A rental firm that sends truck loader cranes to drilling sites wants a hydraulic pipe and drill-rod manipulator to hang on them. It should have two clamps, pick up a lying pipe, turn it endlessly and stand it upright over the hole. Payload is 1,000 kg held at its balance point, and every unit gets a 1,250 kg proof lift before it leaves us. Sizes run from 76 mm drill rod to 168 mm casing, and each clamp has to press with 16 kN. Crews never catch a pipe exactly in the middle, so it must still turn with the load 100 mm off balance. With the boom level it has to go from flat to upright, plus 5 degrees over at each end for a sloping boom.

The crane gives us an upright flange with six M16 bolts, in two rows 168 mm apart at 80 mm pitch, and three double-acting oil circuits: 200 bar at most, 20 to 40 l/min. There's no electric supply, and the driver works by sight. If a hose bursts or the pump stops, nothing may drop or swing. Keep it under 430 kg, because every kilo comes off the crane's reach, and under 1.8 m along the pipe so that it stows across the truck. It'll live in rain and drilling mud, and drivers who've never seen it before will bang it about, so what wears must be easy to change.

We'd build about 100 a year. It's a mid-priced tool: it should last, but nobody pays for finesse. We have the usual machine and fabrication shop, with turning, milling, grinding, sawing, laser cutting, bending, rolling, welding and painting. Outside we can get castings, forgings, gears, mouldings, rubber, heat treatment, plating and all the normal hydraulics.

---

**What the pipe asks of each joint**

The pipe weighs 9.81 kN. Lying flat, it rests on the jaws. Upright, only friction holds it, and its weight pulls sideways on the tilt joint. In this layout the pipe lies 583 mm from the tilt pin, so tilting takes 9.81 × 0.583 = 5.7 kNm, or 7.1 kNm at proof load. The tool's own weight adds at most 2.2 kNm, even if all 393 kg sat at the pipe. A pipe 100 mm off balance asks 981 Nm of the rotator when the rotator's axis is level.

**Tilt above, rotation below**

The rotator could sit next to the crane with the tilt joint under it. Then the tilt lines would have to pass through the rotary joint as well as the grip lines: four passages in place of two. With tilt on top, two hoses beside the head feed its cylinder, and only the grip oil goes through the rotator.

**One cylinder inside the head**

A rotary actuator would make the tilt joint compact, but one for over 9 kNm is a costly bought unit for a mid-priced tool. A plain cylinder between the head's two side plates is cheap and protected. It pushes a lever whose pin is 148 mm from the tilt pin.

Bore 80 at 200 bar pushes 100 kN. The effective arm is 114 mm with the pipe upright and 94 mm at the end of travel beyond that, which gives 11.4 and 9.4 kNm. A 70 mm bore would give 77 kN × 94 mm = 7.2 kNm at that end. The proof load alone nearly uses that up.

The 250 mm stroke covers the 110 degrees of travel. The 50 mm tilt pin runs in flanged bushes in legs 20 mm thick, made of a 12 mm side plate and an 8 mm doubler.

**Endless turning with oil through the middle**

A rack and cylinder has end stops, so it is out. A geared motor beside a toothed ring would work, but its teeth need covering against mud, and the motor takes the room that the brake and hoses need. A two-lobe vane motor turns the beam directly and leaves its shaft free to carry the grip oil.

With 0.54 litres a turn it makes 0.54 × 10⁻³ × 20 × 10⁶ / 2π = 1,720 Nm in theory. I rate it at 1,200 Nm. Eight vanes, an even number, balance the two pressure zones. Vane motors leak: I estimate 3 of the 12 l/min at rated torque. So the motor cannot hold a load, and needs a brake.

**Bearing and beam**

The tilt cylinder can put 100.5 kN × 148.5 mm = 14.9 kNm through the rotator, and its valve holds up to 250 bar, or 18.6 kNm. Two spaced bearings would make the stack taller and put the pipe further from the tilt pin. One crossed-roller bearing 35 mm high takes 173 kN on a radius of 114 mm, which is 19.7 kNm with no other load added. Holding 18.6 kNm uses up 163 kN, and the 10 kN left must carry pipe, beam and the push of the ground. That isn't shown: the combined load has to be worked out, and over 173 kN it needs a larger bearing.

The beam's middle is a 200 × 70 × 8 box. Carrying it out to the ends would weigh 19 kg; four bent 6 mm webs do that job at about 7 kg.

The hatch under the rotator is the weak section. If one end jams and the cylinder stalls, 13 kNm reaches it. Box and centre plate alone leave about 40 cm³ there, so the nominal stress would be about 325 MPa against a yield of 355. If the boom rams one end into the ground, the tilt valve holds a quarter more than the stall load, which would make 325 × 1.25 = 406 MPa. So a 15 mm frame is welded round the hatch. It brings the section to about 95 cm³ and the stress to 13 × 1.25 / 95 = 171 MPa. The hatch's corners have a radius of 45 mm to keep the peak down: I put it at 1.7 times that, or 291 MPa.

**A brake that needs no oil**

Disc springs pull two shoes onto a 299 mm drum with about 8.9 kN. The levers multiply that by 340/145 = 2.34. With a friction of 0.38, the torque is 2 × 8.9 × 2.34 × 0.38 × 0.15 = 2.4 kNm, over twice the off-balance load. A shuttle valve takes oil from whichever motor line is live and releases the brake.

**Clamps that centre the pipe**

A cylinder for each arm would need its flow matched to its partner's. One cylinder floating between the tops of both arms presses them equally, and a crossed link keeps their angles equal.

Bore 50 gives 39.3 kN. Levers of 109 and 233 mm turn that into 18.4 kN at the jaw, or about 16 kN after friction. The jaws are 120 degree vees, so their faces press with 4 × 16 / sin 60° = 74 kN in all. An upright pipe then needs a friction of 0.13, and the proof load 0.17.

The upper face has a toothed steel strip for grip. Grease can cut the friction of rubber to 0.1, and 74 × 0.1 = 7.4 kN wouldn't hold the pipe's 9.8. The teeth run across the pipe, so they bite when it slips downward and still let it slide into the vee, though they'll mark it. The lip stays bare steel, bevelled to a 2 mm edge, so that it gets under a lying pipe. If one lip takes the whole 9.8 kN at its edge, it sees 9,810 × 60 / 4,500 = 131 MPa. Open tips are 256 mm apart.

The clamps are 830 mm apart. Two feet, 1,537 mm apart, steady a long pipe beyond them. They are pinned by hand in steps of 7 mm to suit its diameter.

**Making a hundred a year**

At this volume most of the structure is laser-cut S355, bent where needed and welded. Pin bores and the rotator's two seats are machined after welding, because welding pulls plates out of line. The tilt and clamp pins are 42CrMo4 bar, turned and ground.

The rotator's upper housing is sand-cast ductile iron: turning its 120 mm neck from 240 mm bar would cut away 28 kg. Stator, lower plate and rotor shaft are 42CrMo4 with ground running faces, and the vanes are hardened tool steel. The stator's cam is milled and then hardened, and so are the jaws' toothed strips, of the same steel.

Bearing, bushes, seals, valves, disc springs, linings and fittings are bought.

**Oil lines**

The crane's six lines end at two blocks on the tilt bracket. Tilt hoses are DN10, all others DN6. Each holding valve is bolted to its own cylinder, with a steel pipe to the rod side, so no hose lies between valve and cylinder.

**Putting it together and keeping it going**

The rotator is built first and screwed to the beam from below, through the hatch. Clamps, feet, tilt bracket and brake follow. The tilt cylinder is pinned to its lever, the head is lowered over it, and its two pins go in. Valves, hoses and crane flange come last.

Jaws come off with four M16 bolts each, and their toothed strips with four M6 screws. The brake's fork is screwed in as the linings wear. Ten grease nipples serve the main pins and the slewing bearing.

**Check against the brief**

- Payload of 1,000 kg: tilt met. At the worst end the rated 90 kN gives 8.5 kNm, against at most 8.1 with the pipe 100 mm off balance. Holding a wet, greasy pipe upright is not met until the toothed strips have passed a test in grease at twice the load. They carry only half of the 74 kN; with 3.7 kN from the greasy lips, they need a friction of (19.6 − 3.7) / 37 = 0.43 there.
- Proof lift of 1,250 kg: to be tested. At the far end the rated 8.5 kNm is short of 7.1 + 2.2 = 9.3, which puts the whole tool at the pipe. Its true centre of mass, and pins and welds at this load, must be worked out first. If the torque is still short, the tilt cylinder needs a larger bore and the rotator a larger bearing.
- Pipes of 76 to 168 mm: met. The 256 mm opening clears the largest, and a 75 mm pipe is gripped at 13.9 of the arms' 14.8 degrees.
- 16 kN a clamp: open, to be measured. Friction may take 2.4 of the 18.4 kN; if it takes more, the cylinders need a larger bore.
- Flat to upright, 5 degrees over: met, with 7.5 past flat and 12.5 past upright.
- Endless turning, 100 mm off balance: met by the rating, which allows 122 mm; torque to be tested.
- Burst hose or stopped pump: not met yet. Valves on the cylinders hold the tilt, but the grip can fade until the accumulators are in. The brake sets itself, provided that the crane's valve opens both motor lines to the tank at rest. Its torque with wet linings is to be tested. The fitting instructions, still to be written, must call for a check of this on every crane, and a valve that shuts those lines gets another spool before the tool is hung on.
- Length under 1.8 m: met, 1,617 mm over the feet.
- Mass under 430 kg: met, 393 kg as drawn. The accumulators must fit into the 37 kg left.
- Crane flange, oil supply and no electrics: met, with six M16 in rows 168 mm apart at 80 mm pitch, and at most 12 of the 20 l/min a circuit.
- What wears is easy to change: partly met. Jaws, toothed strips and foot pads unscrew and pins slide out, but bushes are pressed in and linings are bonded to their shoes. Ready-lined shoes and a puller for the bushes have to be stocked as spares.
- Rain and mud: wipers and drains are in place; life is to be tested.
- Rough handling, working by sight: blows to hoses and valves, and the driver's view of the jaws, are still to be tried, with guards added where needed.
- Price: not costed.

One weak spot is my own trade-off. There is no accumulator, so the driver must close the clamps again before standing a pipe up. Forgetting that can drop a pipe, so each clamp cylinder needs an accumulator behind its non-return valve, sized for leakage and for the shrinking of oil as it cools; its room between the cheeks is still to be checked.

**Changes still to be made**

The accumulators aren't in the model that follows yet. They hold up its release, as do the strips' test in grease, the bearing's combined load, the sums for the proof lift and the check of the crane's spool.

design.py (build123d, millimetres) builds the pieces and their assembly, and ends with product, the parts list, where each made piece names the folder of its shop programs. Its other words: bodies: what moves as one, the first standing still; joins: how the copies of a body hold; joints: a tree, each at 0 in the pose drawn; stops: copies that meet at the end of a range; loops: pins that close a linkage; followers: pushed along until they touch; springs: their two ends; cables: drawn only; order: each copy with the way it comes from, and how far; show: about six seconds of the product at work; stands: false if it is held, hung or bolted down; mounted: what a wall, door or bench holds; part_of: the larger machine; carries: the load of its use; yearly: how many are made in a year; spec: the ratings, loads, sizes and flows of such a product; drives: what moves each axis; tools: tool points with their payload; tolerances: datums, sizes and fits that matter, by piece. Part 1 of 4:

FILE: design.py
"""Hydraulic pipe and drill-rod manipulator for a loader crane: 1,000 kg, two clamps, tilt and endless rotation."""

import math
from itertools import groupby
from types import SimpleNamespace
from typing import NamedTuple

from build123d import *


# ---------------------------------------------------------------- kinds of feature

def sin(degrees):
    return math.sin(math.radians(degrees))


def cos(degrees):
    return math.cos(math.radians(degrees))


def tan(degrees):
    return math.tan(math.radians(degrees))


def polar(r, degrees):
    return r * cos(degrees), r * sin(degrees)


class Thread(NamedTuple):
    d: float
    pitch: float

    @property
    def core(self):
        return round((self.d - self.pitch) * 20) / 20


class Drilling(NamedTuple):
    kind: str  # plain, fit (H7, with a lead-in), flat (flat floor), sink (90 degrees) or tap
    at: tuple
    d: float
    depth: float
    way: tuple = (0, 0, -1)
    blind: bool = False
    pitch: float = 0
    lead: float = 90  # included angle of a fit's lead-in


class Groove(NamedTuple):
    start: float
    width: float
    depth: float


class Bend(NamedTuple):
    t: float
    radius: float
    angle: float
    width: float


class Circlip(NamedTuple):  # DIN 471
    d: float
    t: float
    groove: float
    lug: float
    back: float


PX, MX, PY, MY, PZ, MZ = (1, 0, 0), (-1, 0, 0), (0, 1, 0), (0, -1, 0), (0, 0, 1), (0, 0, -1)
SIDES = (-1, 1)
M6, M8, M10, M12, M16 = Thread(6, 1), Thread(8, 1.25), Thread(10, 1.5), Thread(12, 1.75), Thread(16, 2)
M8_FINE, M20_FINE, M24_FINE = Thread(8, 1), Thread(20, 1.5), Thread(24, 2)
G14, G38 = Thread(13.16, 1.337), Thread(16.66, 1.337)  # ISO 228 ports G1/4 and G3/8
CLIP_16, CLIP_25 = Circlip(16, 1, 15.2, 3.7, 2.2), Circlip(25, 1.2, 23.9, 4.4, 3)
LEAD_IN = 0.5
EDGE_BREAK = 0.4  # on the open edges of what isn't tumbled; it is cut but not drawn
PIN_PLAY = 0.06  # comes off every pin
CLIP_PLAY = 0.1  # a circlip's groove is this much wider than the clip
WELD_GAP = 1
SEAL_PRESS, SEAL_ROOM = 0.8, 0.8  # a seal is drawn this far into what it seals, and this much shorter than its groove
BACK_UP_T, BACK_UP_SCARF = 1.4, 30  # a PTFE ring on the low-pressure side of an O-ring keeps it out of the gap
DRILL_POINT = 0.5 / tan(70)  # of the diameter
REAMING_STOCK, REAMER_SHORT = 0.3, 0.6  # on the diameter; before a drilled floor
RUN_OUT = 2  # pitches of drilled hole under a blind thread
STUD = 12  # length of a port stud
PORT_DEPTH = 14.2
BONDED_SEALS, BONDED_T = {G14: (13.74, 20.57), G38: (17.28, 23.8), M20_FINE: (20.7, 28)}, 2  # bore and outside of the sealing washers
SHIM_T = 2  # shim rings DIN 988 take up what plate and weld leave of a gap; the fitter picks them to leave 1 of play


def tapped(at, thread, depth, way=MZ, blind=False):
    return Drilling("tap", at, thread.d, depth, way, blind, thread.pitch)


def port(at, thread, way):
    return tapped(at, thread, PORT_DEPTH, way, True)


def oil_way(at, d, depth, way):
    return Drilling("plain", at, d, depth, way, True)


def seats(d, t, *places):
    """Fitted bores through a plate."""
    return [Drilling("fit", (x, y, t), d, t) for x, y in places]


def taps(thread, t, *places):
    """Threads through a plate."""
    return [tapped((x, y, t), thread, t) for x, y in places]


def holes(d, t, *places):
    """Drilled holes through a plate."""
    return [Drilling("plain", (x, y, t), d, t) for x, y in places]


def circle_of(r, count, first=0):
    return [polar(r, first + k * 360 / count) for k in range(count)]


def corners(x, y):
    return [(a * x, b * y) for a in SIDES for b in SIDES]


# ---------------------------------------------------------------- skeleton
# Heights are from the top of the beam; x runs along the beam.

HALF_WIDTH = 800
CLAMP_X = 415
TILT_Z = 325
HEAD_LEAN = 22.5
TILT_RANGE = (-80, 30)  # about +y
GRIP_RANGE = (-11.7, 14.8)  # the cylinder's stroke: 256 between the open tips; a 168 pipe is gripped at 0, a 75 pipe at 13.9
PIPE_Z = -258
TOP_PIN = (-168, 602)  # across and along the head, from the tilt pin
ROD_PIN = (-105, 105)  # on the lever, from the tilt pin

# ---------------------------------------------------------------- head
# Outlines run anticlockwise round circles (x, y, r): r = 0 is a corner, r < 0 a hollow.

HEAD_GAP, SIDE_T, DOUBLER_T = 98, 12, 8
HEAD_Y = HEAD_GAP / 2 + SIDE_T
LEG_Y = HEAD_Y + DOUBLER_T
HEAD_BACK = -248
LEG_END, LEG_NECK = (0, 0, 48), (-5, 82, -26)
BACK_BEND = Bend(8, 18, 27, HEAD_GAP)
BACK_KNEE = 552
SIDE_OUTLINE = [LEG_END, LEG_NECK, (-33, 195, 40), (-152, 475, 100), (*TOP_PIN, 52), (HEAD_BACK + 26, BACK_KNEE, 26), (HEAD_BACK, 160, 0)]
DOUBLER_OUTLINE = [LEG_END, LEG_NECK, (-118, 188, 28), (-136, 206, 10), (-192, 128, 10)]
WINDOW = [(-118, 229, 5), (-51, 241, 5), (-70, 294, 5), (-121, 285, 5)]
SIGHT_HOLES, SIGHT_D = [(-36, 270), (-25, 189)], 20
TILT_PIN_D, TILT_BUSH_D, TILT_COLLAR_D, TILT_COLLAR_T = 50, 55, 65, 2.5
RAM_PIN_D = 35
FLAG_T, FLAG_REACH, FLAG_R, FLAG_TIP_R, FLAG_SPIGOT = 10, 38, 28, 17, 30
TILT_FLAG_ANGLE = -28
TOP_FLAG_SCREW = (TOP_PIN[0], TOP_PIN[1] - FLAG_REACH)
TOP_GREASE_ANGLE = 90  # from the flag: the top pin is welded to it with its grease hole across the cylinder's thrust, in the neutral plane of bending
SIDE_BORES = seats(TILT_BUSH_D, SIDE_T, (0, 0)) + seats(RAM_PIN_D, SIDE_T, TOP_PIN)
FAR_SIDE_BORES = SIDE_BORES + taps(M10, SIDE_T, TOP_FLAG_SCREW)
DOUBLER_BORES = seats(TILT_BUSH_D, DOUBLER_T, (0, 0))
TOP_BOSS_D, TOP_BOSS_L = 60, 25
TOP_BOSS_BORES = seats(RAM_PIN_D, TOP_BOSS_L, (0, 0))
BACK_LIP = 50
FRONT_T, FRONT_L, FRONT_FOOT, FRONT_LEAN = 6, 165, (-3, 215), 11.6

# Crane flange: six M16 in two rows 168 apart, at 80 pitch.
FLANGE_T, FLANGE_W, FLANGE_R = 20, 208, 14
FLANGE_FROM, FLANGE_TO, FLANGE_MID, COUNTER_L = 155, 472, 255, 200
FLANGE_SHOULDER, FLANGE_TOP_W = 366, 152  # it narrows above the last gusset
FLANGE_BOLTS = [(side * 84, FLANGE_MID + k * 80) for side in SIDES for k in (-1, 0, 1)]
EYE_BOLT_AT, CLIP_SCREWS = (0, 452), [(side * 42, 455) for side in SIDES]  # the two screws take a clip for the crane's hoses
COUNTER_HOLES = holes(17.5, FLANGE_T, *FLANGE_BOLTS)
FLANGE_HOLES = COUNTER_HOLES + taps(M16, FLANGE_T, EYE_BOLT_AT) + taps(M8, FLANGE_T, *CLIP_SCREWS)
GUSSET_T, GUSSET_L, GUSSET_H, GUSSET_TOE, GUSSETS = 12, 88, 40, 4, (207, 287, 367)

# ---------------------------------------------------------------- cylinders


class Ram(NamedTuple):
    bore: float
    tube: float
    rod: float
    stroke: float
    pin: float
    bush: float
    eye: float
    neck: float  # base pin to cap
    cap: float
    spigot: float
    piston: float
    gland: float
    collar: float
    gap: float  # gland to rod eye, closed
    rod_neck: float  # rod eye's shoulder to its pin
    neck_w: float
    stud: Thread
    stud_l: float
    nut: Thread
    nut_l: float
    port: Thread
    boss: float
    oil: float
    cord: float
    piston_nose: float
    gland_nose: float
    gland_port: float  # the rod-side port, from the gland's inner end
    piston_seal: Groove
    guide: Groove
    stud_ring: tuple  # bore and cord of the O-ring between rod and piston

    @property
    def tube_z(self):
        return self.neck + self.cap

    @property
    def gland_z(self):
        return self.tube_z + self.spigot + self.piston + self.stroke

    @property
    def tube_l(self):
        return self.gland_z + self.gland - self.collar - self.tube_z

    @property
    def rod_l(self):
        return self.stroke + self.gland + self.gap

    @property
    def closed(self):
        return self.gland_z + self.gland + self.gap + self.rod_neck

    @property
    def ports(self):
        return self.tube_z + self.boss / 2 + 2, self.gland_z + self.gland_port

    @property
    def boss_x(self):
        return self.tube / 2 - BOSS_SEAT

    @property
    def o_ring(self):
        return Groove(self.gland_nose + self.cord, 1.35 * self.cord + BACK_UP_T, 0.75 * self.cord)

    @property
    def rod_seal(self):
        return Groove(self.gland - 24, 8, 5)

    @property
    def wiper(self):
        return Groove(self.gland - 8, 5, 4)


EYE_W, EYE_BUSH_L, BOSS_H, BOSS_SEAT = 45, 40, 16, 2.4
EYE_GAP = EYE_W + 3  # room for an eye of as-rolled plate between welded bosses
ROOT_FACE = 1  # of the full-depth butt weld between cap and tube, which the cap's spigot backs
SPANNER_D, SPANNER_DEPTH = 4, 3
TILT_RAM = Ram(bore=80, tube=92, rod=45, stroke=250, pin=RAM_PIN_D, bush=39, eye=68, neck=38, cap=14, spigot=6, piston=48, gland=60, collar=8, gap=5, rod_neck=68,
               neck_w=44, stud=M24_FINE, stud_l=30, nut=Thread(85, 2), nut_l=20, port=G38, boss=28, oil=8, cord=3, piston_nose=15, gland_nose=12, gland_port=6,
               piston_seal=Groove(19, 7, 6), guide=Groove(30, 14, 1.5), stud_ring=(20, 3.5))  # 100 kN push and 69 kN pull at 200 bar
GRIP_RAM = Ram(bore=50, tube=60, rod=30, stroke=100, pin=25, bush=28, eye=50, neck=27, cap=8, spigot=4, piston=30, gland=40, collar=6, gap=4, rod_neck=52,
               neck_w=32, stud=M20_FINE, stud_l=22, nut=Thread(54, 1.5), nut_l=12, port=G14, boss=22, oil=5, cord=2, piston_nose=11, gland_nose=7, gland_port=4,
               piston_seal=Groove(13, 5, 5), guide=Groove(20, 8, 1.5), stud_ring=(17, 2))  # 39 kN push at 200 bar
# Double counterbalance valve on the tilt cylinder: x down the cylinder from its banjo bolt, z outward
HOLDING_W, HOLDING_FROM, HOLDING_STEP, HOLDING_TO, HOLDING_H, HOLDING_INLET = 44, -17, 23, 82, 71, (36, 58)
# Pilot-operated non-return valve on each grip cylinder, measured the same way
LOCK_W, LOCK_FROM, LOCK_TO, LOCK_H, LOCK_INLET_Y = 54, -16, 34, 28, 16

# ---------------------------------------------------------------- rotator: two-lobe vane motor, 0.54 l a turn, 1,720 N m at 200 bar before losses

CENTRE_PLATE, CENTRE_PLATE_R, CENTRE_PLATE_STOCK = (250, 180, 10), 20, 12  # faced after welding
CARRIER_Z, CARRIER_FLOOR = CENTRE_PLATE[2], 24
# Crossed roller bearing for a tilting moment of 19.7 kN m; the tilt cylinder gives 14.9 and holds 18.6. Its outer ring turns with the beam
BEARING_Z, BEARING_B, BEARING_D, BEARING_OD, BEARING_PITCH = 26, 35, 160, 295, 227.5
HUB_SCREWS, RING_SCREWS = circle_of(184 / 2, 12, 15), circle_of(270 / 2, 12, 15)
BEARING_SINK, BEARING_CLEAR, BEARING_PLAY, BEARING_NIPPLES = 10.8, 7.25, 0.1, (0, 180)
LOWER_Z = BEARING_Z + BEARING_B
HUB_Z = LOWER_Z - 17  # the lower plate's hub fills the bearing's bore
# The end plates are 39 and 30 thick and tied close round the cam: they open by 0.05 in all at rated torque, which loses 3 of the 12 l/min
STATOR_Z, STATOR_H = LOWER_Z + 22, 50
UPPER_Z = STATOR_Z + STATOR_H
BASE_Z = UPPER_Z + 30
MOTOR_D, NECK_D, NECK_TOP, NECK_FLAT = 240, 120, 269, 54
JOURNAL_D, ROTOR_R, LOBE_R = 60, 60, 75
JOURNAL_BUSH_D, JOURNAL_BUSH_L = 65, 20
VANES, VANE_T, VANE_H, VANE_EDGE = 8, 8, 28, 0.8  # an even number, so that the two pressure zones balance
SLOT_R, SLOT_ROOT = 30.5, 3  # the floor of a vane's slot, and the radius in its corners
DWELL = 180 / VANES
CAM_R = ROTOR_R + 0.15
RAMP = 90 - 2 * DWELL
TOE_R = 110  # each ramp is an S of two arcs, toe and crest: a vane rises as fast as another falls, so the oil shut in under them keeps its room
TOE_CENTRE = Vector(polar(CAM_R + TOE_R, DWELL))
CREST_R = ((TOE_CENTRE - polar(LOBE_R, 90 - DWELL)).length ** 2 - TOE_R ** 2) / (2 * (TOE_R + LOBE_R - TOE_CENTRE.length * cos(RAMP)))
CREST_CENTRE = Vector(polar(LOBE_R - CREST_R, 90 - DWELL))
END_PLAY = 0.015  # at each face of rotor and vanes; all these faces are ground
VANE_PLAY = 0.06
SPRING_ROWS, SPRING_HOLE, ROTOR_POCKET, VANE_POCKET = (-15, 0, 15), 5.5, 9.5, 20
SPRING_D, SPRING_WIRE, SPRING_COILS, SPRING_FREE = 5, 0.6, 41, 56  # 3.8 to 9.4 N, and 590 MPa at most, for millions of strokes
GALLERY_R, GALLERY_W, GALLERY_DEPTH, FEED_ANGLE = 81, 6, 4, 15
INLET_R, INLET_ANGLES = 54, [turn + a for turn in (0, 180) for a in (DWELL + 3.5, 86.5 - DWELL)]  # at both ends of two opposite ramps
FACE_SEAL_R, FACE_SEAL_W, FACE_SEAL_DEPTH, FACE_SEAL_CORD = 88.5, 4, 2.3, 3
TIE_R, TIE_SINK = 99, 16
TIE_SCREWS = circle_of(TIE_R, 12)
DOWEL_D, DOWEL_L, DOWEL_R, DOWEL_ANGLE = 8, 16, TIE_R + 10, 75
DOWEL_SLOT, DOWEL_PLAY = 10, 0.02  # in each face of the stator one dowel has a hole and the other a radial slot, which takes up the scatter of their distance
UPPER_DOWELS = circle_of(DOWEL_R, 2, DOWEL_ANGLE)
LOWER_DOWELS = [(x, -y) for x, y in UPPER_DOWELS]
BASE_SCREWS = circle_of(104, 4, 45)
MOTOR_PORTS = [polar(GALLERY_R, side * FEED_ANGLE) for side in SIDES]
# A check valve over each line's gallery leads the higher pressure under the vanes and holds them on the cam
BOOST_ANGLES, BOOST_Z, BOOST_R, BOOST_VALVE_L, BOOST_PLUG_L = (105, 285), UPPER_Z + 14.5, 37, 5.5, 8
ROOT_ROOM_R, ROOT_ROOM_DEPTH = BOOST_R + 2, 1.5  # a recess in each end plate joins the rooms under the vanes
JOURNAL_BUSH_Z = STATOR_Z - ROOT_ROOM_DEPTH - JOURNAL_BUSH_L - LEAD_IN
SWIVEL_PORTS, SWIVEL_GROOVE_W, SWIVEL_GROOVE_DEPTH = [(13, 226), (-13, 250)], 8, 4  # y and z, staggered to leave room for a spanner
SWIVEL_GROOVES = [Groove(z - SWIVEL_GROOVE_W / 2, SWIVEL_GROOVE_W, SWIVEL_GROOVE_DEPTH) for _, z in SWIVEL_PORTS]
SEAL_LEAD_L, SEAL_LEAD_DEPTH = 2.5, 1  # at both edges of the shaft's oil grooves, which the rotary seals pass as the housing goes on and off
*SWIVEL_SEALS, SHAFT_SEAL = [Groove(z - 3, 6, 4.5) for z in (214, 238, 262, 55)]
SHAFT_WIPER = Groove(HUB_Z + 2, 3.5, 4)
SHAFT_FROM, SHAFT_TO, HEX_AF, HEX_D, HEX_TO = -10, NECK_TOP + 1, 50, 56, HUB_Z - 1
HEX_PLAY, HEX_LEAD = 0.15, (29.5, 2.5)  # radius and depth of the cone that leads the shaft into the drive plate
SHAFT_OIL_Y, SHAFT_SCREW_X = 11, 15
DRIVE_Z, DRIVE_D, DRIVE_T, DRIVE_SINK = CARRIER_FLOOR, 110, 18, 10.5
DRIVE_SCREWS = [polar(44, a) for a in (30, 150, 210, 330)]
DRIVE_DOWEL_D, DRIVE_DOWEL_L, DRIVE_DOWEL_LEAD, DRIVE_DOWEL_END_R = 10, 30, 2, 0.8  # ISO 8734, hardened
DRIVE_DOWEL_OVER = 0.01  # m6, in a hole reamed to H7
DRIVE_DOWELS = circle_of(44, 2, 90)  # they carry the torque; their holes are reamed through drive plate and carrier screwed together
BEAM_SCREWS = [polar(112, a + turn) for a in (-36, -12, 12, 36) for turn in (0, 180)]
CARRIER_PILOT_D, CARRIER_PILOT_H, CARRIER_BEVEL = 76, 5, 10
CARRIER_DRAINS = circle_of(112, 2, 90)  # spent grease runs out beside the beam
DRUM_D, DRUM_BORE, DRUM_TOP, DRUM_SINK, RIM_H = 299, 242, 113, 11, 3  # carrier and drum each have a rim round the outer ring
DRUM_WIPER = Groove(DRUM_TOP - 8, 5, 4)  # runs on the stator and keeps rain off the bearing
# Cross-over relief valve; its flow regulators pass 12 l/min, for 15 rpm at rated torque and 22 idle
RELIEF_VALVE_X, RELIEF_VALVE_W, RELIEF_VALVE_H, RELIEF_PORT_Z = (63, 106), 72, 44, 30


class Banjo(NamedTuple):
    thread: Thread
    grip: float  # the valve's thickness between its two sealing washers
    head: float
    head_h: float
    key: float
    bore: float


MAIN_BANJO, SMALL_BANJO = Banjo(G38, 34, 24, 6, 8, 8), Banjo(G14, 22, 20.5, 5, 6, 5)

# ---------------------------------------------------------------- brake: 8.9 kN of disc springs, levers of 2.3 to 1, about 2,400 N m at 1.8 MPa on the linings; 50 bar releases it

SHOE_Z, SHOE_T = 78, 20
BRAKE_Z = SHOE_Z + SHOE_T / 2
TRACK_R, LINING_T = DRUM_D / 2, 6
TABLE = Bend(4, TRACK_R + LINING_T, 100, 50)  # the rolled strip that carries a lining
TABLE_R = TABLE.radius + TABLE.t
ANCHOR_PIN, BRAKE_PIN = (145, 115), (-195, 160)
ANCHOR_PIN_D, ANCHOR_BUSH_D, BRAKE_PIN_D = 25, 28, 16
SHOE_LIFT = 0.55  # degrees; the fork is screwed in as the linings wear
BRAKE_TRAVEL = (ANCHOR_PIN[0] - BRAKE_PIN[0]) * sin(SHOE_LIFT)
SHOE_OUTLINE = [(BRAKE_PIN[0], -BRAKE_PIN[1], 20), (0, -45, 150), (ANCHOR_PIN[0], -ANCHOR_PIN[1], 24), (0, 0, -TABLE_R), (-126, -108, 6), (-165, -105, -30)]
SHOE_COVER_T, SHOE_COVER_SCREWS = 4, [(side * 46, -170) for side in SIDES]
SHOE_COVER_OUTLINE = [(-72, -170, 10), (0, 40, 230), (72, -170, 10), (72, -156, 8), (0, 0, -TABLE_R - 4), (-72, -156, 8)]
SHOE_BORES = seats(ANCHOR_BUSH_D, SHOE_T, SHOE_OUTLINE[2][:2]) + seats(BRAKE_PIN_D, SHOE_T, SHOE_OUTLINE[0][:2]) + taps(M8, SHOE_T, *SHOE_COVER_SCREWS)
ANCHOR_Z, ANCHOR_T = DRUM_TOP + 2, 25
ANCHOR_BOSS_Z, ANCHOR_BOSS_D = SHOE_Z + SHOE_T + 1, 40
ANCHOR_BOSS_L = ANCHOR_Z - ANCHOR_BOSS_Z
ANCHOR_PINS = [(ANCHOR_PIN[0], side * ANCHOR_PIN[1]) for side in SIDES]
ANCHOR_WEB_X, ANCHOR_WEB_W, ANCHOR_WEB_T = 124, 112, 25  # takes the whole braking torque
ANCHOR_R, ANCHOR_BACK = 24, 185  # the anchor is widest at the web's ends, where its arms bend most
ANCHOR_OUTLINE = [(*ANCHOR_PINS[0], ANCHOR_R), *[(ANCHOR_BACK - ANCHOR_R, side * ANCHOR_WEB_W / 2, ANCHOR_R) for side in SIDES], (*ANCHOR_PINS[1], ANCHOR_R), (0, 0, -MOTOR_D / 2 - 4)]
ANCHOR_BORES, ANCHOR_BOSS_BORES = seats(ANCHOR_PIN_D, ANCHOR_T, *ANCHOR_PINS), seats(ANCHOR_PIN_D, ANCHOR_BOSS_L, (0, 0))
ANCHOR_GRIP = ANCHOR_Z + ANCHOR_T - SHOE_Z + 0.3
PIN_HEAD_H = 5
# Along the brake cylinder, from its rear pin:
BRAKE_D, BRAKE_BORE, BRAKE_TAIL, BRAKE_FLOOR, BRAKE_PORT = 62, 52, 35, 55, 62
BRAKE_PISTON_Z, BRAKE_PISTON_L, BRAKE_ROD_D = 70, 28, 24.9
DISCS, DISC_OD, DISC_ID, DISC_T, DISC_FITTED = 30, 50, 25.4, 3, 3.5  # DIN 2093 A50, greased, at 0.55 of its travel and 0.64 when released
STACK_Z = BRAKE_PISTON_Z + BRAKE_PISTON_L
BRAKE_CAP_Z = STACK_Z + DISCS * DISC_FITTED
BRAKE_STOP = BRAKE_CAP_Z - BRAKE_TRAVEL  # a shoulder on the rod meets the cap before the discs go flat
BRAKE_NUT, BRAKE_CAP_L, BRAKE_CAP_COLLAR = Thread(55, 1.5), 24, 8
BRAKE_END = BRAKE_CAP_Z + BRAKE_CAP_L
BRAKE_RING, BRAKE_WIPER = Groove(BRAKE_PISTON_Z + 10, 4 + BACK_UP_T, 2.4), Groove(BRAKE_END + 1, 4, 2.5)
BRAKE_SHOULDER, BRAKE_ROD_END, FORK_Z = 244, 286, 262
BRAKE_SPAN = 2 * BRAKE_PIN[1]
FORK_W, FORK_H, FORK_SLOT, FORK_DEPTH, FORK_NOSE = 32, 44, SHOE_T + 1, 34, 18
BRAKE_FLATS, BRAKE_PORT_X = 25, BRAKE_D / 2 - BOSS_SEAT
BRAKE_GRIP = FORK_H + 0.3

# ---------------------------------------------------------------- tilt bracket

BASE_T, BASE_SEAT = 16, 1  # the rotator's seat is faced that deep after welding
EAR_Z = BASE_Z - BASE_SEAT + BASE_T
FOOT = EAR_Z - TILT_Z  # the underside of ears and levers, from the tilt pin
BASE_OUTLINE = [(146, 52, 10), (0, 0, MOTOR_D / 2), (-138, 48, 10), (-138, -48, 10), (0, 0, MOTOR_D / 2), (146, -52, 10)]
BASE_BORES = [Drilling("plain", (x, y, 0), 17.5, BASE_T, PZ) for x, y in BASE_SCREWS]
NECK_PLAY = 1
EAR_T, EAR_Y = 20, LEG_Y + TILT_COLLAR_T + SHIM_T + 0.5
EAR_OUTLINE = [(-55, FOOT, 0), (55, FOOT, 0), (15, 2, 40), (-3, 4, 46), (-45, -30, 10)]
LEVER_T, LEVER_Y, LEVER_BACK = 20, EYE_GAP / 2, -140
LEVER_OUTLINE = [(LEVER_BACK, FOOT, 0), (-64, FOOT, 0), (-30, -79, -34), (0, 0, 45), (*ROD_PIN, ROD_PIN[0] - LEVER_BACK)]
LEVER_BORES = seats(TILT_PIN_D, LEVER_T, (0, 0)) + seats(RAM_PIN_D, LEVER_T, ROD_PIN) + [tapped((LEVER_BACK, ROD_PIN[1], LEVER_T / 2), M8, 18.5, PX)]
LEVER_BACK_T, LEVER_BACK_H = 8, 213
NIPPLE_WELL_D, NIPPLE_WELL, GREASE_D = 18, 11, 7

# Valve blocks: x as on the bracket, y from the ear, z from the block's underside.
BLOCK_Z, BLOCK_X, BLOCK_DEPTH, BLOCK_H, BLOCK_AXIS = BASE_Z + 5, (-52, 22), 44, 82, 20
BLOCK_LINES, BLOCK_LINE_X = (54, 26), -8
BLOCK_TILT, BLOCK_TILT_X, BLOCK_BRAKE = 40, -33, 12
BLOCK_SCREWS = [(-38, 70), (12, 70)]
# The shuttle valve's cavity steps down past each line, so that no seal slides over a cross hole: (bore, from, to) below the top
CARTRIDGE_THREAD_L, CAVITY_STEPS, CAVITY_LEAD, SHUTTLE_CORD = 12, [(15, 35, 61), (11, 61, 68)], 60, 1.5
SHUTTLE_LANDS = [(d, start + 3.5) for d, start, _ in CAVITY_STEPS]
EAR_BORES = seats(TILT_PIN_D, EAR_T, (0, 0)) + taps(M10, EAR_T, polar(FLAG_REACH, TILT_FLAG_ANGLE)) + taps(M8, EAR_T, *[(x, BLOCK_Z + z - TILT_Z) for x, z in BLOCK_SCREWS])

# The block under the rotor shaft that shares the two grip lines between the clamps: z from its top
CHECK_BLOCK, CHECK_AXIS, CHECK_PORT_Y = (72, 56, 44), -22, 14
CHECK_RING_D, CHECK_RING_CORD = 12, 2

# ---------------------------------------------------------------- clamps: y across, x from the clamp's middle

CHEEK_T, CHEEK_GAP, CHEEK_TOP, CHEEK_BOTTOM = 20, 125, 122, -80
CHEEK_X = CHEEK_GAP / 2 + CHEEK_T
PIVOT, ARM_EYE = (140, -25), (155, 84)
PIVOT_PIN_D, PIVOT_BUSH_D, PIVOT_COLLAR_D, PIVOT_COLLAR_T, PIVOT_R = 30, 34, 42, 2, 36
CRANK = 50  # the link lies on the crossed tangent of the two crank circles
LINK_SLOPE = math.degrees(math.asin(CRANK / PIVOT[0]))
LINK_L = 2 * PIVOT[0] * cos(LINK_SLOPE)
LINK_Y = PIVOT[0] - CRANK * sin(LINK_SLOPE)
LINK_HIGH, LINK_LOW = (PIVOT[1] + side * CRANK * cos(LINK_SLOPE) for side in (1, -1))
LINK_PINS = [(-LINK_Y, LINK_HIGH), (LINK_Y, LINK_LOW)]
LINK_T, LINK_W, LINK_BOSS_D, LINK_BOSS_L, LINK_PIN_D, LINK_BUSH_D, LINK_SCREW = 20, 30, 40, 64, 20, 23, 14
LINK_BOSS_BORES = seats(LINK_PIN_D, LINK_BOSS_L, (0, 0)) + [tapped((LINK_BOSS_D / 2, 0, LINK_SCREW), M8, 11, MX)]
COVER_BEND, COVER_FLAT, COVER_LEG = Bend(3, 6, 25, 2 * CHEEK_X), 83, 30
COVER_NOTCH, COVER_NOTCH_R, COVER_LIP = 120, 18, 12
COVER_WAIST, COVER_WAIST_R = 10, 140
COVER_SCREW_Y = 65
CHEEK_HALF = [(70, -112, -32), (122, -69, 28), (*PIVOT, PIVOT_R), (-123, -78, 300), (101, 86, 25), (COVER_FLAT - 1, CHEEK_TOP - 10, 10)]
CHEEK_OUTLINE = CHEEK_HALF + [(-y, z, r) for y, z, r in reversed(CHEEK_HALF)]
CHEEK_BORES = (seats(PIVOT_PIN_D, CHEEK_T, *[(side * PIVOT[0], PIVOT[1]) for side in SIDES]) + [tapped((side * COVER_SCREW_Y, CHEEK_TOP, CHEEK_T / 2), M8, 16, MY, True) for side in SIDES]
               + [tapped((side * (PIVOT[0] + PIVOT_R), PIVOT[1], CHEEK_T / 2), M8, 22, (-side, 0, 0)) for side in SIDES])
ACCESS_D = 23  # the link pins go in through the outer cheek
TOP_TIE, BOTTOM_TIE = (CHEEK_GAP, 100, 6), (CHEEK_GAP, 90, 12)

# Jaw: s runs up its upper face from the bottom of the vee, n outward.
VEE = (100, -252)
JAW_BEND, JAW_UPPER, JAW_LIP = Bend(10, 24, 60, 270), 135, 60  # the rear jaws are the same as the front ones
JAW_SLOPE = 90 - JAW_BEND.angle / 2
JAW_LAND = 2  # the lip is bevelled from outside to this edge, so that it gets under a lying pipe
BEAM_Z = JAW_LIP * sin(JAW_SLOPE) + JAW_LAND * cos(JAW_SLOPE) - VEE[1]  # above the floor, which the jaws touch
JAW_TANGENT = JAW_BEND.radius * tan(JAW_BEND.angle / 2)
PAD_SIZE, PAD_MID, PAD_R, PAD_T, JAW_BASE_T = (216, 110), 80, 16, 12, 16
JAW_BOLTS = corners(90, 30)  # jaw face: four M16 at 180 x 60
PAD_N = JAW_BEND.t + JAW_BASE_T + PAD_T
JAW_BASE_HOLES = taps(M16, JAW_BASE_T, *JAW_BOLTS)
JAW_HOLES = holes(18, JAW_BEND.t, *[(x, JAW_TANGENT - PAD_MID - y) for x, y in JAW_BOLTS])  # room for the bolts' tips
GRIP_STRIP, GRIP_STRIP_START = (260, 44, 6), 3  # on the upper face only: the lip is bare, and the pipe slides up it into the vee
GRIP_STRIP_MID = GRIP_STRIP_START + GRIP_STRIP[1] / 2
TOOTH_PITCH = 5  # 90 degree teeth across the pipe, left sharp
GRIP_STRIP_SCREWS = [(side * x, 0) for side in SIDES for x in (42.5, 112.5)]  # clear of the jaw bolts' tips
JAW_TAPS = taps(M6, JAW_BEND.t, *[(x, y - GRIP_STRIP_MID) for x, y in GRIP_STRIP_SCREWS])

ARM_T, ARM_GAP = 25, 66
ARM_X = ARM_GAP / 2 + ARM_T
ARM_HEEL = [(-VEE[0] + s * cos(JAW_SLOPE) - PAD_N * sin(JAW_SLOPE), VEE[1] + s * sin(JAW_SLOPE) + PAD_N * cos(JAW_SLOPE), 0) for s in (35, 128)]
ARM_EYE_R = 26
ARM_OUTLINE = [*ARM_HEEL, (-LINK_Y, LINK_HIGH, 24), (-ARM_EYE[0], ARM_EYE[1], ARM_EYE_R), (-198, 60, -20), (-160, 18, 27), (-140, -35, 45)]
ARM_BORES = (seats(PIVOT_BUSH_D, ARM_T, (-PIVOT[0], PIVOT[1])) + seats(GRIP_RAM.pin, ARM_T, (-ARM_EYE[0], ARM_EYE[1])) + seats(LINK_BUSH_D, ARM_T, (-LINK_Y, LINK_HIGH), (-LINK_Y, LINK_LOW))
             + [tapped((-ARM_EYE[0], ARM_EYE[1] + ARM_EYE_R, ARM_T / 2), M8, 14.5, MY)])
ARM_BOSS_D, ARM_BOSS_T = 44, (ARM_GAP - EYE_GAP) / 2
ARM_BOSS_BORES = seats(GRIP_RAM.pin, ARM_BOSS_T, (0, 0))
ARM_HUB_D, ARM_HUB_WALL = 46, 5
LOCK_GROOVE_W, LOCK_GROOVE_DEPTH, PIN_SCREW_L = 9, 1.5, 16

# ---------------------------------------------------------------- beam and feet

BEAM_W, BEAM_H, BEAM_WALL, BEAM_R = 200, 70, 8, 10
BEAM_END = CLAMP_X - CHEEK_X
HATCH, HATCH_R, HATCH_COVER, HATCH_SCREWS = (250, 154), 45, (300, 176, 3), corners(137, 60)
HATCH_FRAME = (400, 230, 15)  # wider than the beam, so that its welds run along the beam's lower corners
HATCH_Z = -BEAM_H - HATCH_FRAME[2]  # the frame's underside
HOSE_SLOT, HOSE_SLOT_X, GROMMET_T, SHAFT_WAY_D = (80, 34), 205, 3, 80
CENTRE_PLATE_BORES = seats(CARRIER_PILOT_D, CARRIER_Z, (0, 0)) + holes(13.5, CARRIER_Z, *BEAM_SCREWS)
BEAM_TOP_HOLES = [Drilling("plain", (x, y, 0), 13.5, BEAM_WALL) for x, y in BEAM_SCREWS]
HATCH_FRAME_HOLES = [tapped((x, y, 0), M6, HATCH_FRAME[2], PZ) for x, y in HATCH_SCREWS]
DRAINS = corners(312, 40)  # under the hoods
DRAIN_HOLES = [Drilling("plain", (x, y, 0), 6.6, BEAM_H) for x, y in DRAINS]
DIAPHRAGM_X, DIAPHRAGM_T, DIAPHRAGM_CLIP = 290, 6, 12
HOOD_T, HOOD_RUN, HOOD_H, HOOD_FOOT, HOOD_TOP, HOOD_SET_BACK = 6, 45, 100, 88, 45, 1.1
HOOD_SLOPE_L = math.hypot(HOOD_RUN, HOOD_H)
HOOD_SIDE_L = math.hypot(HOOD_FOOT - HOOD_TOP, HOOD_H)
WEB_ROOT = CLAMP_X + CHEEK_X
WEB_BEND, WEB_H, WEB_GAP, SKIRT_ROOT, SKIRT_END, WEB_R = Bend(6, 14, 45, HALF_WIDTH - WEB_ROOT), 70, 92, 70, 22, 8
POST, POST_WALL, POST_R, POST_TOP = (50, 90), 5, 8, 97
SOCKET_T, SOCKET_GAP = 6, POST[0] + 1
POST_X = HALF_WIDTH - SOCKET_T - SOCKET_GAP / 2
RING_PIN_D, RING_PIN_L, RING_PIN_Z, RING_PIN_HOLE, SOCKET_HOLE, PULL_RING_R = 12, 65, 35, 12.2, 13.5, 24
RING_PIN_BALL = SOCKET_T + (SOCKET_GAP + POST[0]) / 2 + 1.7  # it springs out behind the post's far wall
# Three staggered rows of holes set a foot in steps of 7, from 42 up to 28 down, where it meets a 75 pipe
POST_ROWS, POST_STEP = (0, 23, -23), 7
POST_HOLES = [Drilling("plain", (POST[0] / 2, POST_ROWS[k % 3], RING_PIN_Z + k * POST_STEP), RING_PIN_HOLE, POST[0], MX) for k in range(-6, 5)]
# An unpinned foot hangs by a screw's head in the socket's notch, just below its lowest setting
POST_STOP_Z, STOP_NOTCH = 90, (12, 14)
POST_STOP_HOLE = [tapped((POST[0] / 2, 0, POST_STOP_Z), M6, POST_WALL, MX)]
SADDLE_BEND, SADDLE_LEG, SADDLE_CENTRE = Bend(15, 45, 40, 80), 122, -203
SADDLE_R = SADDLE_BEND.radius + SADDLE_BEND.t
SADDLE_SLOPE = SADDLE_BEND.angle / 2
SADDLE_DRAIN_D = 6.6  # rain runs out of the open post through the saddle's crown, between the wear pads
WEAR_PAD, WEAR_PAD_SCREWS = (SADDLE_BEND.width, 120, 8), corners(14, 42)
WEAR_PAD_MID = SADDLE_LEG - WEAR_PAD[1] / 2
SUNK_HEAD_D, SUNK_HEAD_H, SUNK_BELOW = 13.4, 3.7, 1  # ISO 10642 M6
RIB_T, RIB_SHOULDER, RIB_TIP, RIB_TOE = 6, (40, -136, 20), 130, 3


def saddle_top(y):
    """Height of a foot's saddle at y, beyond its bend."""
    return SADDLE_CENTRE + SADDLE_R / cos(SADDLE_SLOPE) - abs(y) * tan(SADDLE_SLOPE)


# ---------------------------------------------------------------- hose ends


class Fitting(NamedTuple):
    thread: Thread
    flats: float
    ferrule: float
    hose: float
    bore: float
    length: float  # of a hose end, from its nut's face to the ferrule's mouth
    rise: float  # an elbow's axis above the port
    pipe: float  # steel pipe of the same size


DN10, DN6 = Fitting(G38, 22, 21, 16, 8, 48, 19, 12), Fitting(G14, 19, 16, 12, 5, 38, 17, 8)
DN6_WIDE = DN6._replace(thread=G38, flats=DN10.flats, length=42)  # the rotator's short loops carry 12 l/min, and are of the thin hose
ADAPTER_HEX, NUT_SEAT, NOSE, SWIVEL_NUT = 8, 12, 9, 14
TEE_STEM, SWIVEL_RISE, SWIVEL_SEAT = 62, 37, 33
DROP_R, DROP_DOWN, DROP_OUT = 18, 42, 65  # the brake line's bent end
PIPE_WALL = 1.5
HOSE_BEND = 58  # the hoses are compact ones to ISO 18752, 350 bar, whose least radius is 50 in DN6 and 65 in DN10


# ================================================================ modelling helpers

STANDING, HANGING = (Align.CENTER, Align.CENTER, Align.MIN), (Align.CENTER, Align.CENTER, Align.MAX)


def outline(rounds):
    """A sketch bounded by the circles (x, y, r) and their common tangents."""
    tangents = []
    for (x0, y0, r0), (x1, y1, r1) in zip(rounds, [*rounds[1:], rounds[0]]):
        out = math.degrees(math.atan2(y1 - y0, x1 - x0) - math.acos((r0 - r1) / math.hypot(x1 - x0, y1 - y0)))
        tangents.append((Vector(x0, y0) + polar(r0, out), Vector(x1, y1) + polar(r1, out)))
    with BuildSketch(mode=Mode.PRIVATE) as sketch:
        with BuildLine():
            for (start, end), (onward, _) in zip(tangents, [*tangents[1:], tangents[0]]):
                Line(start, end)
                if (onward - end).length > 1e-6:
                    TangentArc(end, onward, tangent=end - start)
        make_face()
    return sketch.sketch


def contour(*points):
    """One side of a turned piece, (r, z) with z rising. (r, z, c) is a corner chamfered by c."""
    result = []
    for k, (r, z, *size) in enumerate(points):
        if not size:
            result.append((r, z))
            continue
        before = points[k - 1][:2] if k else (r + math.copysign(1, -size[0]), z)
        after = points[k + 1][:2] if k + 1 < len(points) else (r + math.copysign(1, -size[0]), z)
        for to in (before, after):
            share = abs(size[0]) / math.dist((r, z), to)
            result.append((r + (to[0] - r) * share, z + (to[1] - z) * share))
    return result


def outer_groove(r, groove, base=None):
    floor = (base or r) - groove.depth
    return (r, groove.start), (floor, groove.start), (floor, groove.start + groove.width), (r, groove.start + groove.width)


def inner_groove(r, groove, base=None):
    return outer_groove(r, groove._replace(depth=-groove.depth), base)


def relief(thread, start):
    """The undercut in which an outside thread runs out: two pitches wide."""
    return (thread.d / 2 - 0.8 * thread.pitch, start), (thread.d / 2 - 0.8 * thread.pitch, start + 2 * thread.pitch)


def turn(outside, inside=None):
    """Revolves the section between two contours into the piece being built. A bore's end chamfers are given negative."""
    inside = inside or [(0, outside[0][1]), (0, outside[-1][1])]
    with BuildSketch(Plane.XZ, mode=Mode.PRIVATE) as section:
        Polygon(*outside, *reversed(inside), align=None)
    revolve(section.sketch, Axis.Z)


def drill(drillings):
    """Cuts a table of holes into the piece being built."""
    for hole, pattern in groupby(drillings, lambda each: each._replace(at=None, way=None)):
        r = hole.d / 2
        with Locations(*[Plane(each.at, z_dir=-Vector(each.way)) for each in pattern]):
            if hole.kind == "sink":
                Cone(r - hole.depth, r, hole.depth, align=HANGING, mode=Mode.SUBTRACT)
                continue
            Cylinder(r, hole.depth, align=HANGING, mode=Mode.SUBTRACT)
            if hole.kind == "fit":
                Cone(r - LEAD_IN, r + LEAD_IN, 2 * LEAD_IN / tan(hole.lead / 2), align=HANGING, mode=Mode.SUBTRACT)
            if hole.kind == "plain" and hole.blind:
                with Locations((0, 0, -hole.depth)):
                    Cone(0, r, DRILL_POINT * hole.d, align=HANGING, mode=Mode.SUBTRACT)
            if hole.kind == "tap" and hole.blind:
                Cylinder(Thread(hole.d, hole.pitch).core / 2, hole.depth + RUN_OUT * hole.pitch, align=HANGING, mode=Mode.SUBTRACT)


def past(bend):
    """Where a flange begins, seen from the start of its bend."""
    centre = bend.radius + bend.t
    return Pos(0, 0, centre) * Rot(bend.angle, 0, 0) * Pos(0, 0, -centre)


def fold(bend, flange, at=Location()):
    """Adds a bend that starts at y = 0, and the flange beyond it, to the piece being built."""
    with BuildSketch(at * Plane.XZ.location, mode=Mode.PRIVATE) as edge:
        Rectangle(bend.width, bend.t, align=(Align.CENTER, Align.MIN))
    revolve(edge.sketch, Axis((0, 0, bend.radius + bend.t), PX).located(at), bend.angle)
    extrude(at * past(bend) * flange, bend.t)


def strip(width, start, end):
    return outline([(-width / 2, start, 0), (width / 2, start, 0), (width / 2, end, 0), (-width / 2, end, 0)])


def hexagon(flats, height, z=0):
    """Adds a hexagon with its corners turned off to the piece being built."""
    corner = flats / 2 / cos(30)
    with BuildPart(mode=Mode.PRIVATE) as prism:
        with BuildSketch(Plane.XY.offset(z)):
            RegularPolygon(flats / 2, 6, major_radius=False)
        extrude(amount=height)
        with BuildSketch(Plane.XZ):
            Polygon((0, z), (corner + 0.1, z), (corner + 0.1, z + height - 0.06 * flats), (0.48 * flats, z + height), (0, z + height), align=None)
        revolve(axis=Axis.Z, mode=Mode.INTERSECT)
    add(prism.part)


def key_socket(flats, depth, z):
    with BuildSketch(Plane.XY.offset(z), mode=Mode.PRIVATE) as socket:
        RegularPolygon(flats / 2, 6, major_radius=False)
    extrude(socket.sketch, -depth, mode=Mode.SUBTRACT)


def shank(d, length):
    turn(contour((d / 2, -length, 0.6), (d / 2, 0)))


# ================================================================ head

def make_side_plate(bores):
    with BuildPart() as plate:
        with BuildSketch():
            add(outline(SIDE_OUTLINE))
            add(outline(WINDOW), mode=Mode.SUBTRACT)
            with Locations(*SIGHT_HOLES):
                Circle(SIGHT_D / 2, mode=Mode.SUBTRACT)
        extrude(amount=SIDE_T)
        drill(bores)
    return plate.part


def make_near_side_plate():
    return make_side_plate(SIDE_BORES)


def make_far_side_plate():
    return make_side_plate(FAR_SIDE_BORES)


def make_doubler():
    with BuildPart() as doubler:
        extrude(outline(DOUBLER_OUTLINE), DOUBLER_T)
        drill(DOUBLER_BORES)
    return doubler.part


def back_plate_legs():
    return strip(HEAD_GAP, FLANGE_TO - BACK_KNEE, 0), strip(HEAD_GAP, 0, BACK_LIP)


def make_back_plate():
    base, lip = back_plate_legs()
    with BuildPart() as plate:
        extrude(base, BACK_BEND.t)
        fold(BACK_BEND, lip)
    return plate.part


def make_front_plate():
    with BuildPart() as plate:
        extrude(strip(HEAD_GAP, 0, FRONT_L), FRONT_T)
    return plate.part


def make_flange():
    half = [(FLANGE_W / 2 - FLANGE_R, FLANGE_FROM + FLANGE_R, FLANGE_R), (FLANGE_W / 2 - FLANGE_R, FLANGE_SHOULDER, FLANGE_R), (FLANGE_TOP_W / 2 - FLANGE_R, FLANGE_TO - FLANGE_R, FLANGE_R)]
    with BuildPart() as flange:
        extrude(outline(half + [(-x, y, r) for x, y, r in reversed(half)]), FLANGE_T)
        drill(FLANGE_HOLES)
    return flange.part


def make_counter_flange():
    with BuildPart() as flange:
        with BuildSketch():
            with Locations((0, FLANGE_MID)):
                RectangleRounded(FLANGE_W, COUNTER_L, FLANGE_R)
        extrude(amount=FLANGE_T)
        drill(COUNTER_HOLES)
    return flange.part


def make_gusset():
    with BuildPart() as gusset:
        with BuildSketch():
            Polygon((0, 0), (GUSSET_L, 0), (GUSSET_L, GUSSET_TOE), (GUSSET_TOE, GUSSET_H), (0, GUSSET_H), align=None)
        extrude(amount=GUSSET_T)
    return gusset.part


TOP_BOSS = contour((TOP_BOSS_D / 2, 0, 1), (TOP_BOSS_D / 2, TOP_BOSS_L, 1))


def make_top_boss():
    with BuildPart() as boss:
        turn(TOP_BOSS)
        drill(TOP_BOSS_BORES)
    return boss.part


# ================================================================ pins

def pin_r(d):
    return (d - PIN_PLAY) / 2


def greaseway(z, way, reach, r):
    """A sunk nipple in a pin's end at z, and the way from it to the bush."""
    inward = way[2]
    return [Drilling("flat", (0, 0, z), NIPPLE_WELL_D, NIPPLE_WELL, way, True), oil_way((0, 0, z), GREASE_D, reach + 4, way),
            tapped((0, 0, z + inward * NIPPLE_WELL), M8_FINE, 8, way, True), oil_way((r, 0, z + inward * reach), 4, r, MX)]


def flagged_pin(d, length):
    return contour((pin_r(d), 0, 1.5), (pin_r(d), length, 0.5), (FLAG_SPIGOT / 2, length), (FLAG_SPIGOT / 2, length + FLAG_T, 1))


def clip_groove(clip, start):
    return outer_groove(pin_r(clip.d), Groove(start, clip.t + CLIP_PLAY, (clip.d - clip.groove) / 2), clip.d / 2)


def headed_pin(clip, grip):
    r, head = pin_r(clip.d), clip.d / 2 + 5
    return contour((head, -PIN_HEAD_H, 1), (head, 0, 0.5), (r, 0), *clip_groove(clip, grip), (r, grip + 5, 1))


def locked_pin(d, half, *screws):
    """A flush pin, with a groove for each screw that holds it."""
    r = pin_r(d)
    grooves = [point for z in screws for point in outer_groove(r, Groove(z - LOCK_GROOVE_W / 2, LOCK_GROOVE_W, LOCK_GROOVE_DEPTH), d / 2)]
    return contour((r, -half, 1), *grooves, (r, half, 1))


TILT_PIN_L = 2 * (EAR_Y + EAR_T)
TILT_PIN_REACH = EAR_Y + EAR_T - (HEAD_GAP / 2 + LEG_Y) / 2
TILT_PIN = flagged_pin(TILT_PIN_D, TILT_PIN_L)
TILT_PIN_WAYS = greaseway(0, PZ, TILT_PIN_REACH, pin_r(TILT_PIN_D)) + greaseway(TILT_PIN_L + FLAG_T, MZ, TILT_PIN_REACH + FLAG_T, pin_r(TILT_PIN_D))
TOP_PIN_SHAPE = flagged_pin(RAM_PIN_D, 2 * HEAD_Y)
TOP_PIN_WAYS = greaseway(0, PZ, HEAD_Y, pin_r(RAM_PIN_D))
ROD_PIN_HALF = LEVER_Y + LEVER_T
ROD_PIN_SHAPE = locked_pin(RAM_PIN_D, ROD_PIN_HALF, *[side * (ROD_PIN_HALF - LEVER_T / 2) for side in SIDES])
ROD_PIN_WAYS = greaseway(ROD_PIN_HALF, MZ, ROD_PIN_HALF, pin_r(RAM_PIN_D))
PIVOT_PIN = locked_pin(PIVOT_PIN_D, CHEEK_X, *[side * (CHEEK_X - CHEEK_T / 2) for side in SIDES])
PIVOT_PIN_WAYS = greaseway(CHEEK_X, MZ, CHEEK_X - ARM_GAP / 2 + 6, pin_r(PIVOT_PIN_D))
EYE_PIN = locked_pin(GRIP_RAM.pin, ARM_X, *[side * (ARM_X - ARM_T / 2) for side in SIDES])
LINK_PIN = locked_pin(LINK_PIN_D, ARM_X, LINK_SCREW - LINK_BOSS_L / 2)
ANCHOR_PIN_SHAPE = headed_pin(CLIP_25, ANCHOR_GRIP)
BRAKE_PIN_SHAPE = headed_pin(CLIP_16, BRAKE_GRIP)


def make_pin(shape, ways=()):
    with BuildPart() as pin:
        turn(shape)
        drill(ways)
    return pin.part


def make_tilt_pin():
    return make_pin(TILT_PIN, TILT_PIN_WAYS)


def make_top_pin():
    return make_pin(TOP_PIN_SHAPE, TOP_PIN_WAYS)


def make_rod_pin():
    return make_pin(ROD_PIN_SHAPE, ROD_PIN_WAYS)


def make_pivot_pin():
    return make_pin(PIVOT_PIN, PIVOT_PIN_WAYS)


def make_eye_pin():
    return make_pin(EYE_PIN)


def make_link_pin():
    return make_pin(LINK_PIN)


def make_anchor_pin():
    return make_pin(ANCHOR_PIN_SHAPE)


def make_brake_pin():
    return make_pin(BRAKE_PIN_SHAPE)


def make_pin_flag():
    with BuildPart() as flag:
        with BuildSketch():
            add(outline([(0, 0, FLAG_R), (FLAG_REACH, 0, FLAG_TIP_R)]))
            Circle(FLAG_SPIGOT / 2 + 0.15, mode=Mode.SUBTRACT)
            with Locations((FLAG_REACH, 0)):
                Circle(11 / 2, mode=Mode.SUBTRACT)
        extrude(amount=FLAG_T)
    return flag.part


# ================================================================ cylinders: z along the rod, ports toward +x

def tube_contours(ram):
    nut, r = ram.nut, ram.bore / 2
    floor = ram.tube_l - ram.nut_l - 4 * nut.pitch
    return (contour((ram.tube / 2, 0, 1), (ram.tube / 2, ram.tube_l, 0.5)),
            contour((r, 0, -LEAD_IN), (r, floor - 2), (r + 0.7, floor), (nut.d / 2, floor), (nut.d / 2, ram.tube_l, -LEAD_IN)))


def tube_ports(ram):
    places = [z - ram.tube_z for z in ram.ports]
    return [hole for z in places for hole in (Drilling("flat", (ram.tube / 2, 0, z), ram.boss + 1, BOSS_SEAT, MX, True), Drilling("plain", (ram.boss_x, 0, z), ram.oil, (ram.tube - ram.bore) / 2 - 1, MX))]

def make_tube(ram):
    with BuildPart() as tube:
        turn(*tube_contours(ram))
        drill(tube_ports(ram))
    return tube.part


def cap_contour(ram):
    spigot = ram.bore / 2 - 0.1
    return contour((ram.tube / 2, 0, 1), (ram.tube / 2, ram.cap, (ram.tube - ram.bore) / 2 - ROOT_FACE), (spigot, ram.cap), (spigot, ram.cap + ram.spigot, 1))


def make_cap(ram):
    with BuildPart() as cap:
        turn(cap_contour(ram))
    return cap.part


def boss_contours(ram):
    return contour((ram.boss / 2, 0, 0.5), (ram.boss / 2, BOSS_H, 0.5)), contour((ram.port.d / 2, 0), (ram.port.d / 2, BOSS_H))


def make_port_boss(ram):
    with BuildPart() as boss:
        turn(*boss_contours(ram))
    return boss.part


def eye_outline(ram, neck):
    return [(0, 0, ram.eye / 2), (neck, -ram.neck_w / 2, 0), (neck, ram.neck_w / 2, 0)]


def eye_bore(ram):
    return seats(ram.bush, EYE_W, (0, 0))


def eye_thread(ram):
    return [tapped((ram.rod_neck, 0, EYE_W / 2), ram.stud, ram.stud_l + 1.5 * ram.stud.pitch, MX, True)]


def make_base_eye(ram):
    with BuildPart() as eye:
        extrude(outline(eye_outline(ram, ram.neck)), EYE_W)
        drill(eye_bore(ram))
    return eye.part


def make_rod_eye(ram):
    with BuildPart() as eye:
        extrude(outline(eye_outline(ram, ram.rod_neck)), EYE_W)
        drill(eye_bore(ram) + eye_thread(ram))
    return eye.part


def rod_contour(ram):
    """z = 0 is the shoulder on which the piston seats."""
    stud, r, length, run = ram.stud, ram.rod / 2, ram.rod_l, 2 * ram.stud.pitch
    return contour((stud.d / 2, 2 - ram.piston, 1.5), (stud.d / 2, -run), *relief(stud, -run), (r, 0, 0.5),
                   (r, length, 1.5), *relief(stud, length), (stud.d / 2, length + run), (stud.d / 2, length + ram.stud_l, 1.5))


def make_rod(ram):
    with BuildPart() as rod:
        turn(rod_contour(ram))
    return rod.part


def piston_contours(ram):
    r, nose = ram.bore / 2 - 0.25, ram.bore / 2 - 3
    (neck, floor), _ = relief(ram.stud, ram.piston - 2 * ram.stud.pitch)
    seat = neck + 0.82 * ram.stud_ring[1]  # squeezes the O-ring in the rod's undercut
    return (contour((nose, 0, 0.5), (nose, ram.piston_nose), (r, ram.piston_nose, 0.5), *outer_groove(r, ram.piston_seal, ram.bore / 2), *outer_groove(r, ram.guide, ram.bore / 2), (r, ram.piston, 0.5)),
            contour((ram.stud.d / 2, 0), (ram.stud.d / 2, floor), (seat, floor), (seat, ram.piston, -LEAD_IN)))


def piston_spanner_holes(ram):
    return [Drilling("flat", (side * round(ram.bore / 4 + ram.stud.d / 4 - 1), 0, 0), SPANNER_D, SPANNER_DEPTH, PZ, True) for side in SIDES]


def make_piston(ram):
    with BuildPart() as piston:
        turn(*piston_contours(ram))
        drill(piston_spanner_holes(ram))
    return piston.part


def gland_contours(ram):
    nut, r, nose, guide = ram.nut, ram.bore / 2 - 0.05, ram.bore / 2 - 3, ram.rod / 2 + 0.05
    collar = ram.gland - ram.collar
    run = collar - 2 * nut.pitch
    return (contour((nose, 0, 0.5), (nose, ram.gland_nose), (r, ram.gland_nose, 0.5), *outer_groove(r, ram.o_ring, ram.bore / 2), (r, run - ram.nut_l), (nut.d / 2, run - ram.nut_l, 1),
                    (nut.d / 2, run), *relief(nut, run), (ram.tube / 2, collar), (ram.tube / 2, ram.gland, 1)),
            contour((guide, 0, -1), *inner_groove(guide, ram.rod_seal, ram.rod / 2), *inner_groove(guide, ram.wiper, ram.rod / 2), (guide, ram.gland, -LEAD_IN)))


def gland_spanner_holes(ram):
    return [Drilling("flat", (side * round(ram.rod / 4 + ram.tube / 4 + 1.4), 0, ram.gland), SPANNER_D, SPANNER_DEPTH, MZ, True) for side in SIDES]


def make_gland(ram):
    with BuildPart() as gland:
        turn(*gland_contours(ram))
        drill(gland_spanner_holes(ram))
    return gland.part


def pipe_length(ram, outlet):
    """Of the steel pipe from the adapter in a holding valve's outlet to the elbow on the rod-side port."""
    return ram.ports[1] - ram.ports[0] - outlet - 2 * (NUT_SEAT + NOSE)


TILT_PIPE_L, GRIP_PIPE_L = pipe_length(TILT_RAM, HOLDING_TO), pipe_length(GRIP_RAM, LOCK_TO)


def make_pipe(fitting, length):
    with BuildPart() as pipe:
        Cylinder(fitting.pipe / 2, length, align=STANDING)
        Cylinder(fitting.pipe / 2 - PIPE_WALL, length, align=STANDING, mode=Mode.SUBTRACT)
    return pipe.part


# ================================================================ tilt bracket

BASE_SEAT_R = MOTOR_D / 2 + 1


def base_sketch():
    with BuildSketch(mode=Mode.PRIVATE) as sketch:
        add(outline(BASE_OUTLINE))
        Rectangle(2 * MOTOR_D, 2 * (EAR_Y + EAR_T), mode=Mode.INTERSECT)  # the valve blocks hang past it
        Circle((NECK_D + NECK_PLAY) / 2, mode=Mode.SUBTRACT)  # pilots on the rotator's neck
        RectangleRounded(RELIEF_VALVE_X[1] + 3, RELIEF_VALVE_W + 4, 4, align=(Align.MIN, Align.CENTER), mode=Mode.SUBTRACT)
    return sketch.sketch


def make_bracket_base():
    with BuildPart() as base:
        extrude(base_sketch(), BASE_T)
        Cylinder(BASE_SEAT_R, BASE_SEAT, align=STANDING, mode=Mode.SUBTRACT)
        drill(BASE_BORES)
    return base.part


def make_ear():
    with BuildPart() as ear:
        extrude(outline(EAR_OUTLINE), EAR_T)
        drill(EAR_BORES)
    return ear.part


def make_lever():
    with BuildPart() as lever:
        extrude(outline(LEVER_OUTLINE), LEVER_T)
        drill(LEVER_BORES)
    return lever.part


def make_lever_back():
    with BuildPart() as back:
        extrude(strip(2 * LEVER_Y, 0, LEVER_BACK_H), LEVER_BACK_T)
    return back.part


def make_anchor():
    with BuildPart() as anchor:
        extrude(outline(ANCHOR_OUTLINE), ANCHOR_T)
        drill(ANCHOR_BORES)
    return anchor.part


ANCHOR_BOSS = contour((ANCHOR_BOSS_D / 2, 0, 1), (ANCHOR_BOSS_D / 2, ANCHOR_BOSS_L, 1))


def make_anchor_boss():
    with BuildPart() as boss:
        turn(ANCHOR_BOSS)
        drill(ANCHOR_BOSS_BORES)
    return boss.part


def make_anchor_web():
    with BuildPart() as web:
        extrude(strip(ANCHOR_WEB_W, 0, BASE_Z - BASE_SEAT - ANCHOR_Z - ANCHOR_T), ANCHOR_WEB_T)
    return web.part


def block_drillings(side):
    """Three lines from the crane's studs in the face to the hoses at the ends. In the near block a shuttle valve feeds the brake."""
    face, axis, (left, right) = side * BLOCK_DEPTH, side * BLOCK_AXIS, BLOCK_X
    inward, reach = (0, -side, 0), BLOCK_DEPTH - BLOCK_AXIS + 2
    table = [Drilling("plain", (x, face, z), 9, BLOCK_DEPTH, inward) for x, z in BLOCK_SCREWS]
    for x, z, end, way in [*((BLOCK_LINE_X, z, right, MX) for z in BLOCK_LINES), (BLOCK_TILT_X, BLOCK_TILT, left, PX)]:
        table += [port((x, face, z), G38, inward), oil_way((x, face, z), 8, reach, inward), port((end, axis, z), G38, way), oil_way((end, axis, z), 8, abs(end - x) + 2, way)]
    if side < 0:
        top, brake = (BLOCK_LINE_X, axis, BLOCK_H), (left, axis, BLOCK_BRAKE)
        table += [tapped(top, M20_FINE, CARTRIDGE_THREAD_L + 1, MZ, True), Drilling("flat", top, M20_FINE.core, CAVITY_STEPS[0][1], MZ, True),
                  *[hole for d, start, end in CAVITY_STEPS for step in [(BLOCK_LINE_X, axis, BLOCK_H - start)]
                    for hole in (Drilling("flat", step, d - REAMING_STOCK, end - start, MZ, True), Drilling("fit", step, d, end - start - REAMER_SHORT, MZ, True, lead=CAVITY_LEAD))],
                  oil_way(top, 7, BLOCK_H - BLOCK_BRAKE + 3, MZ), port(brake, G14, PX), oil_way(brake, 5, BLOCK_LINE_X - left, PX)]
    return table
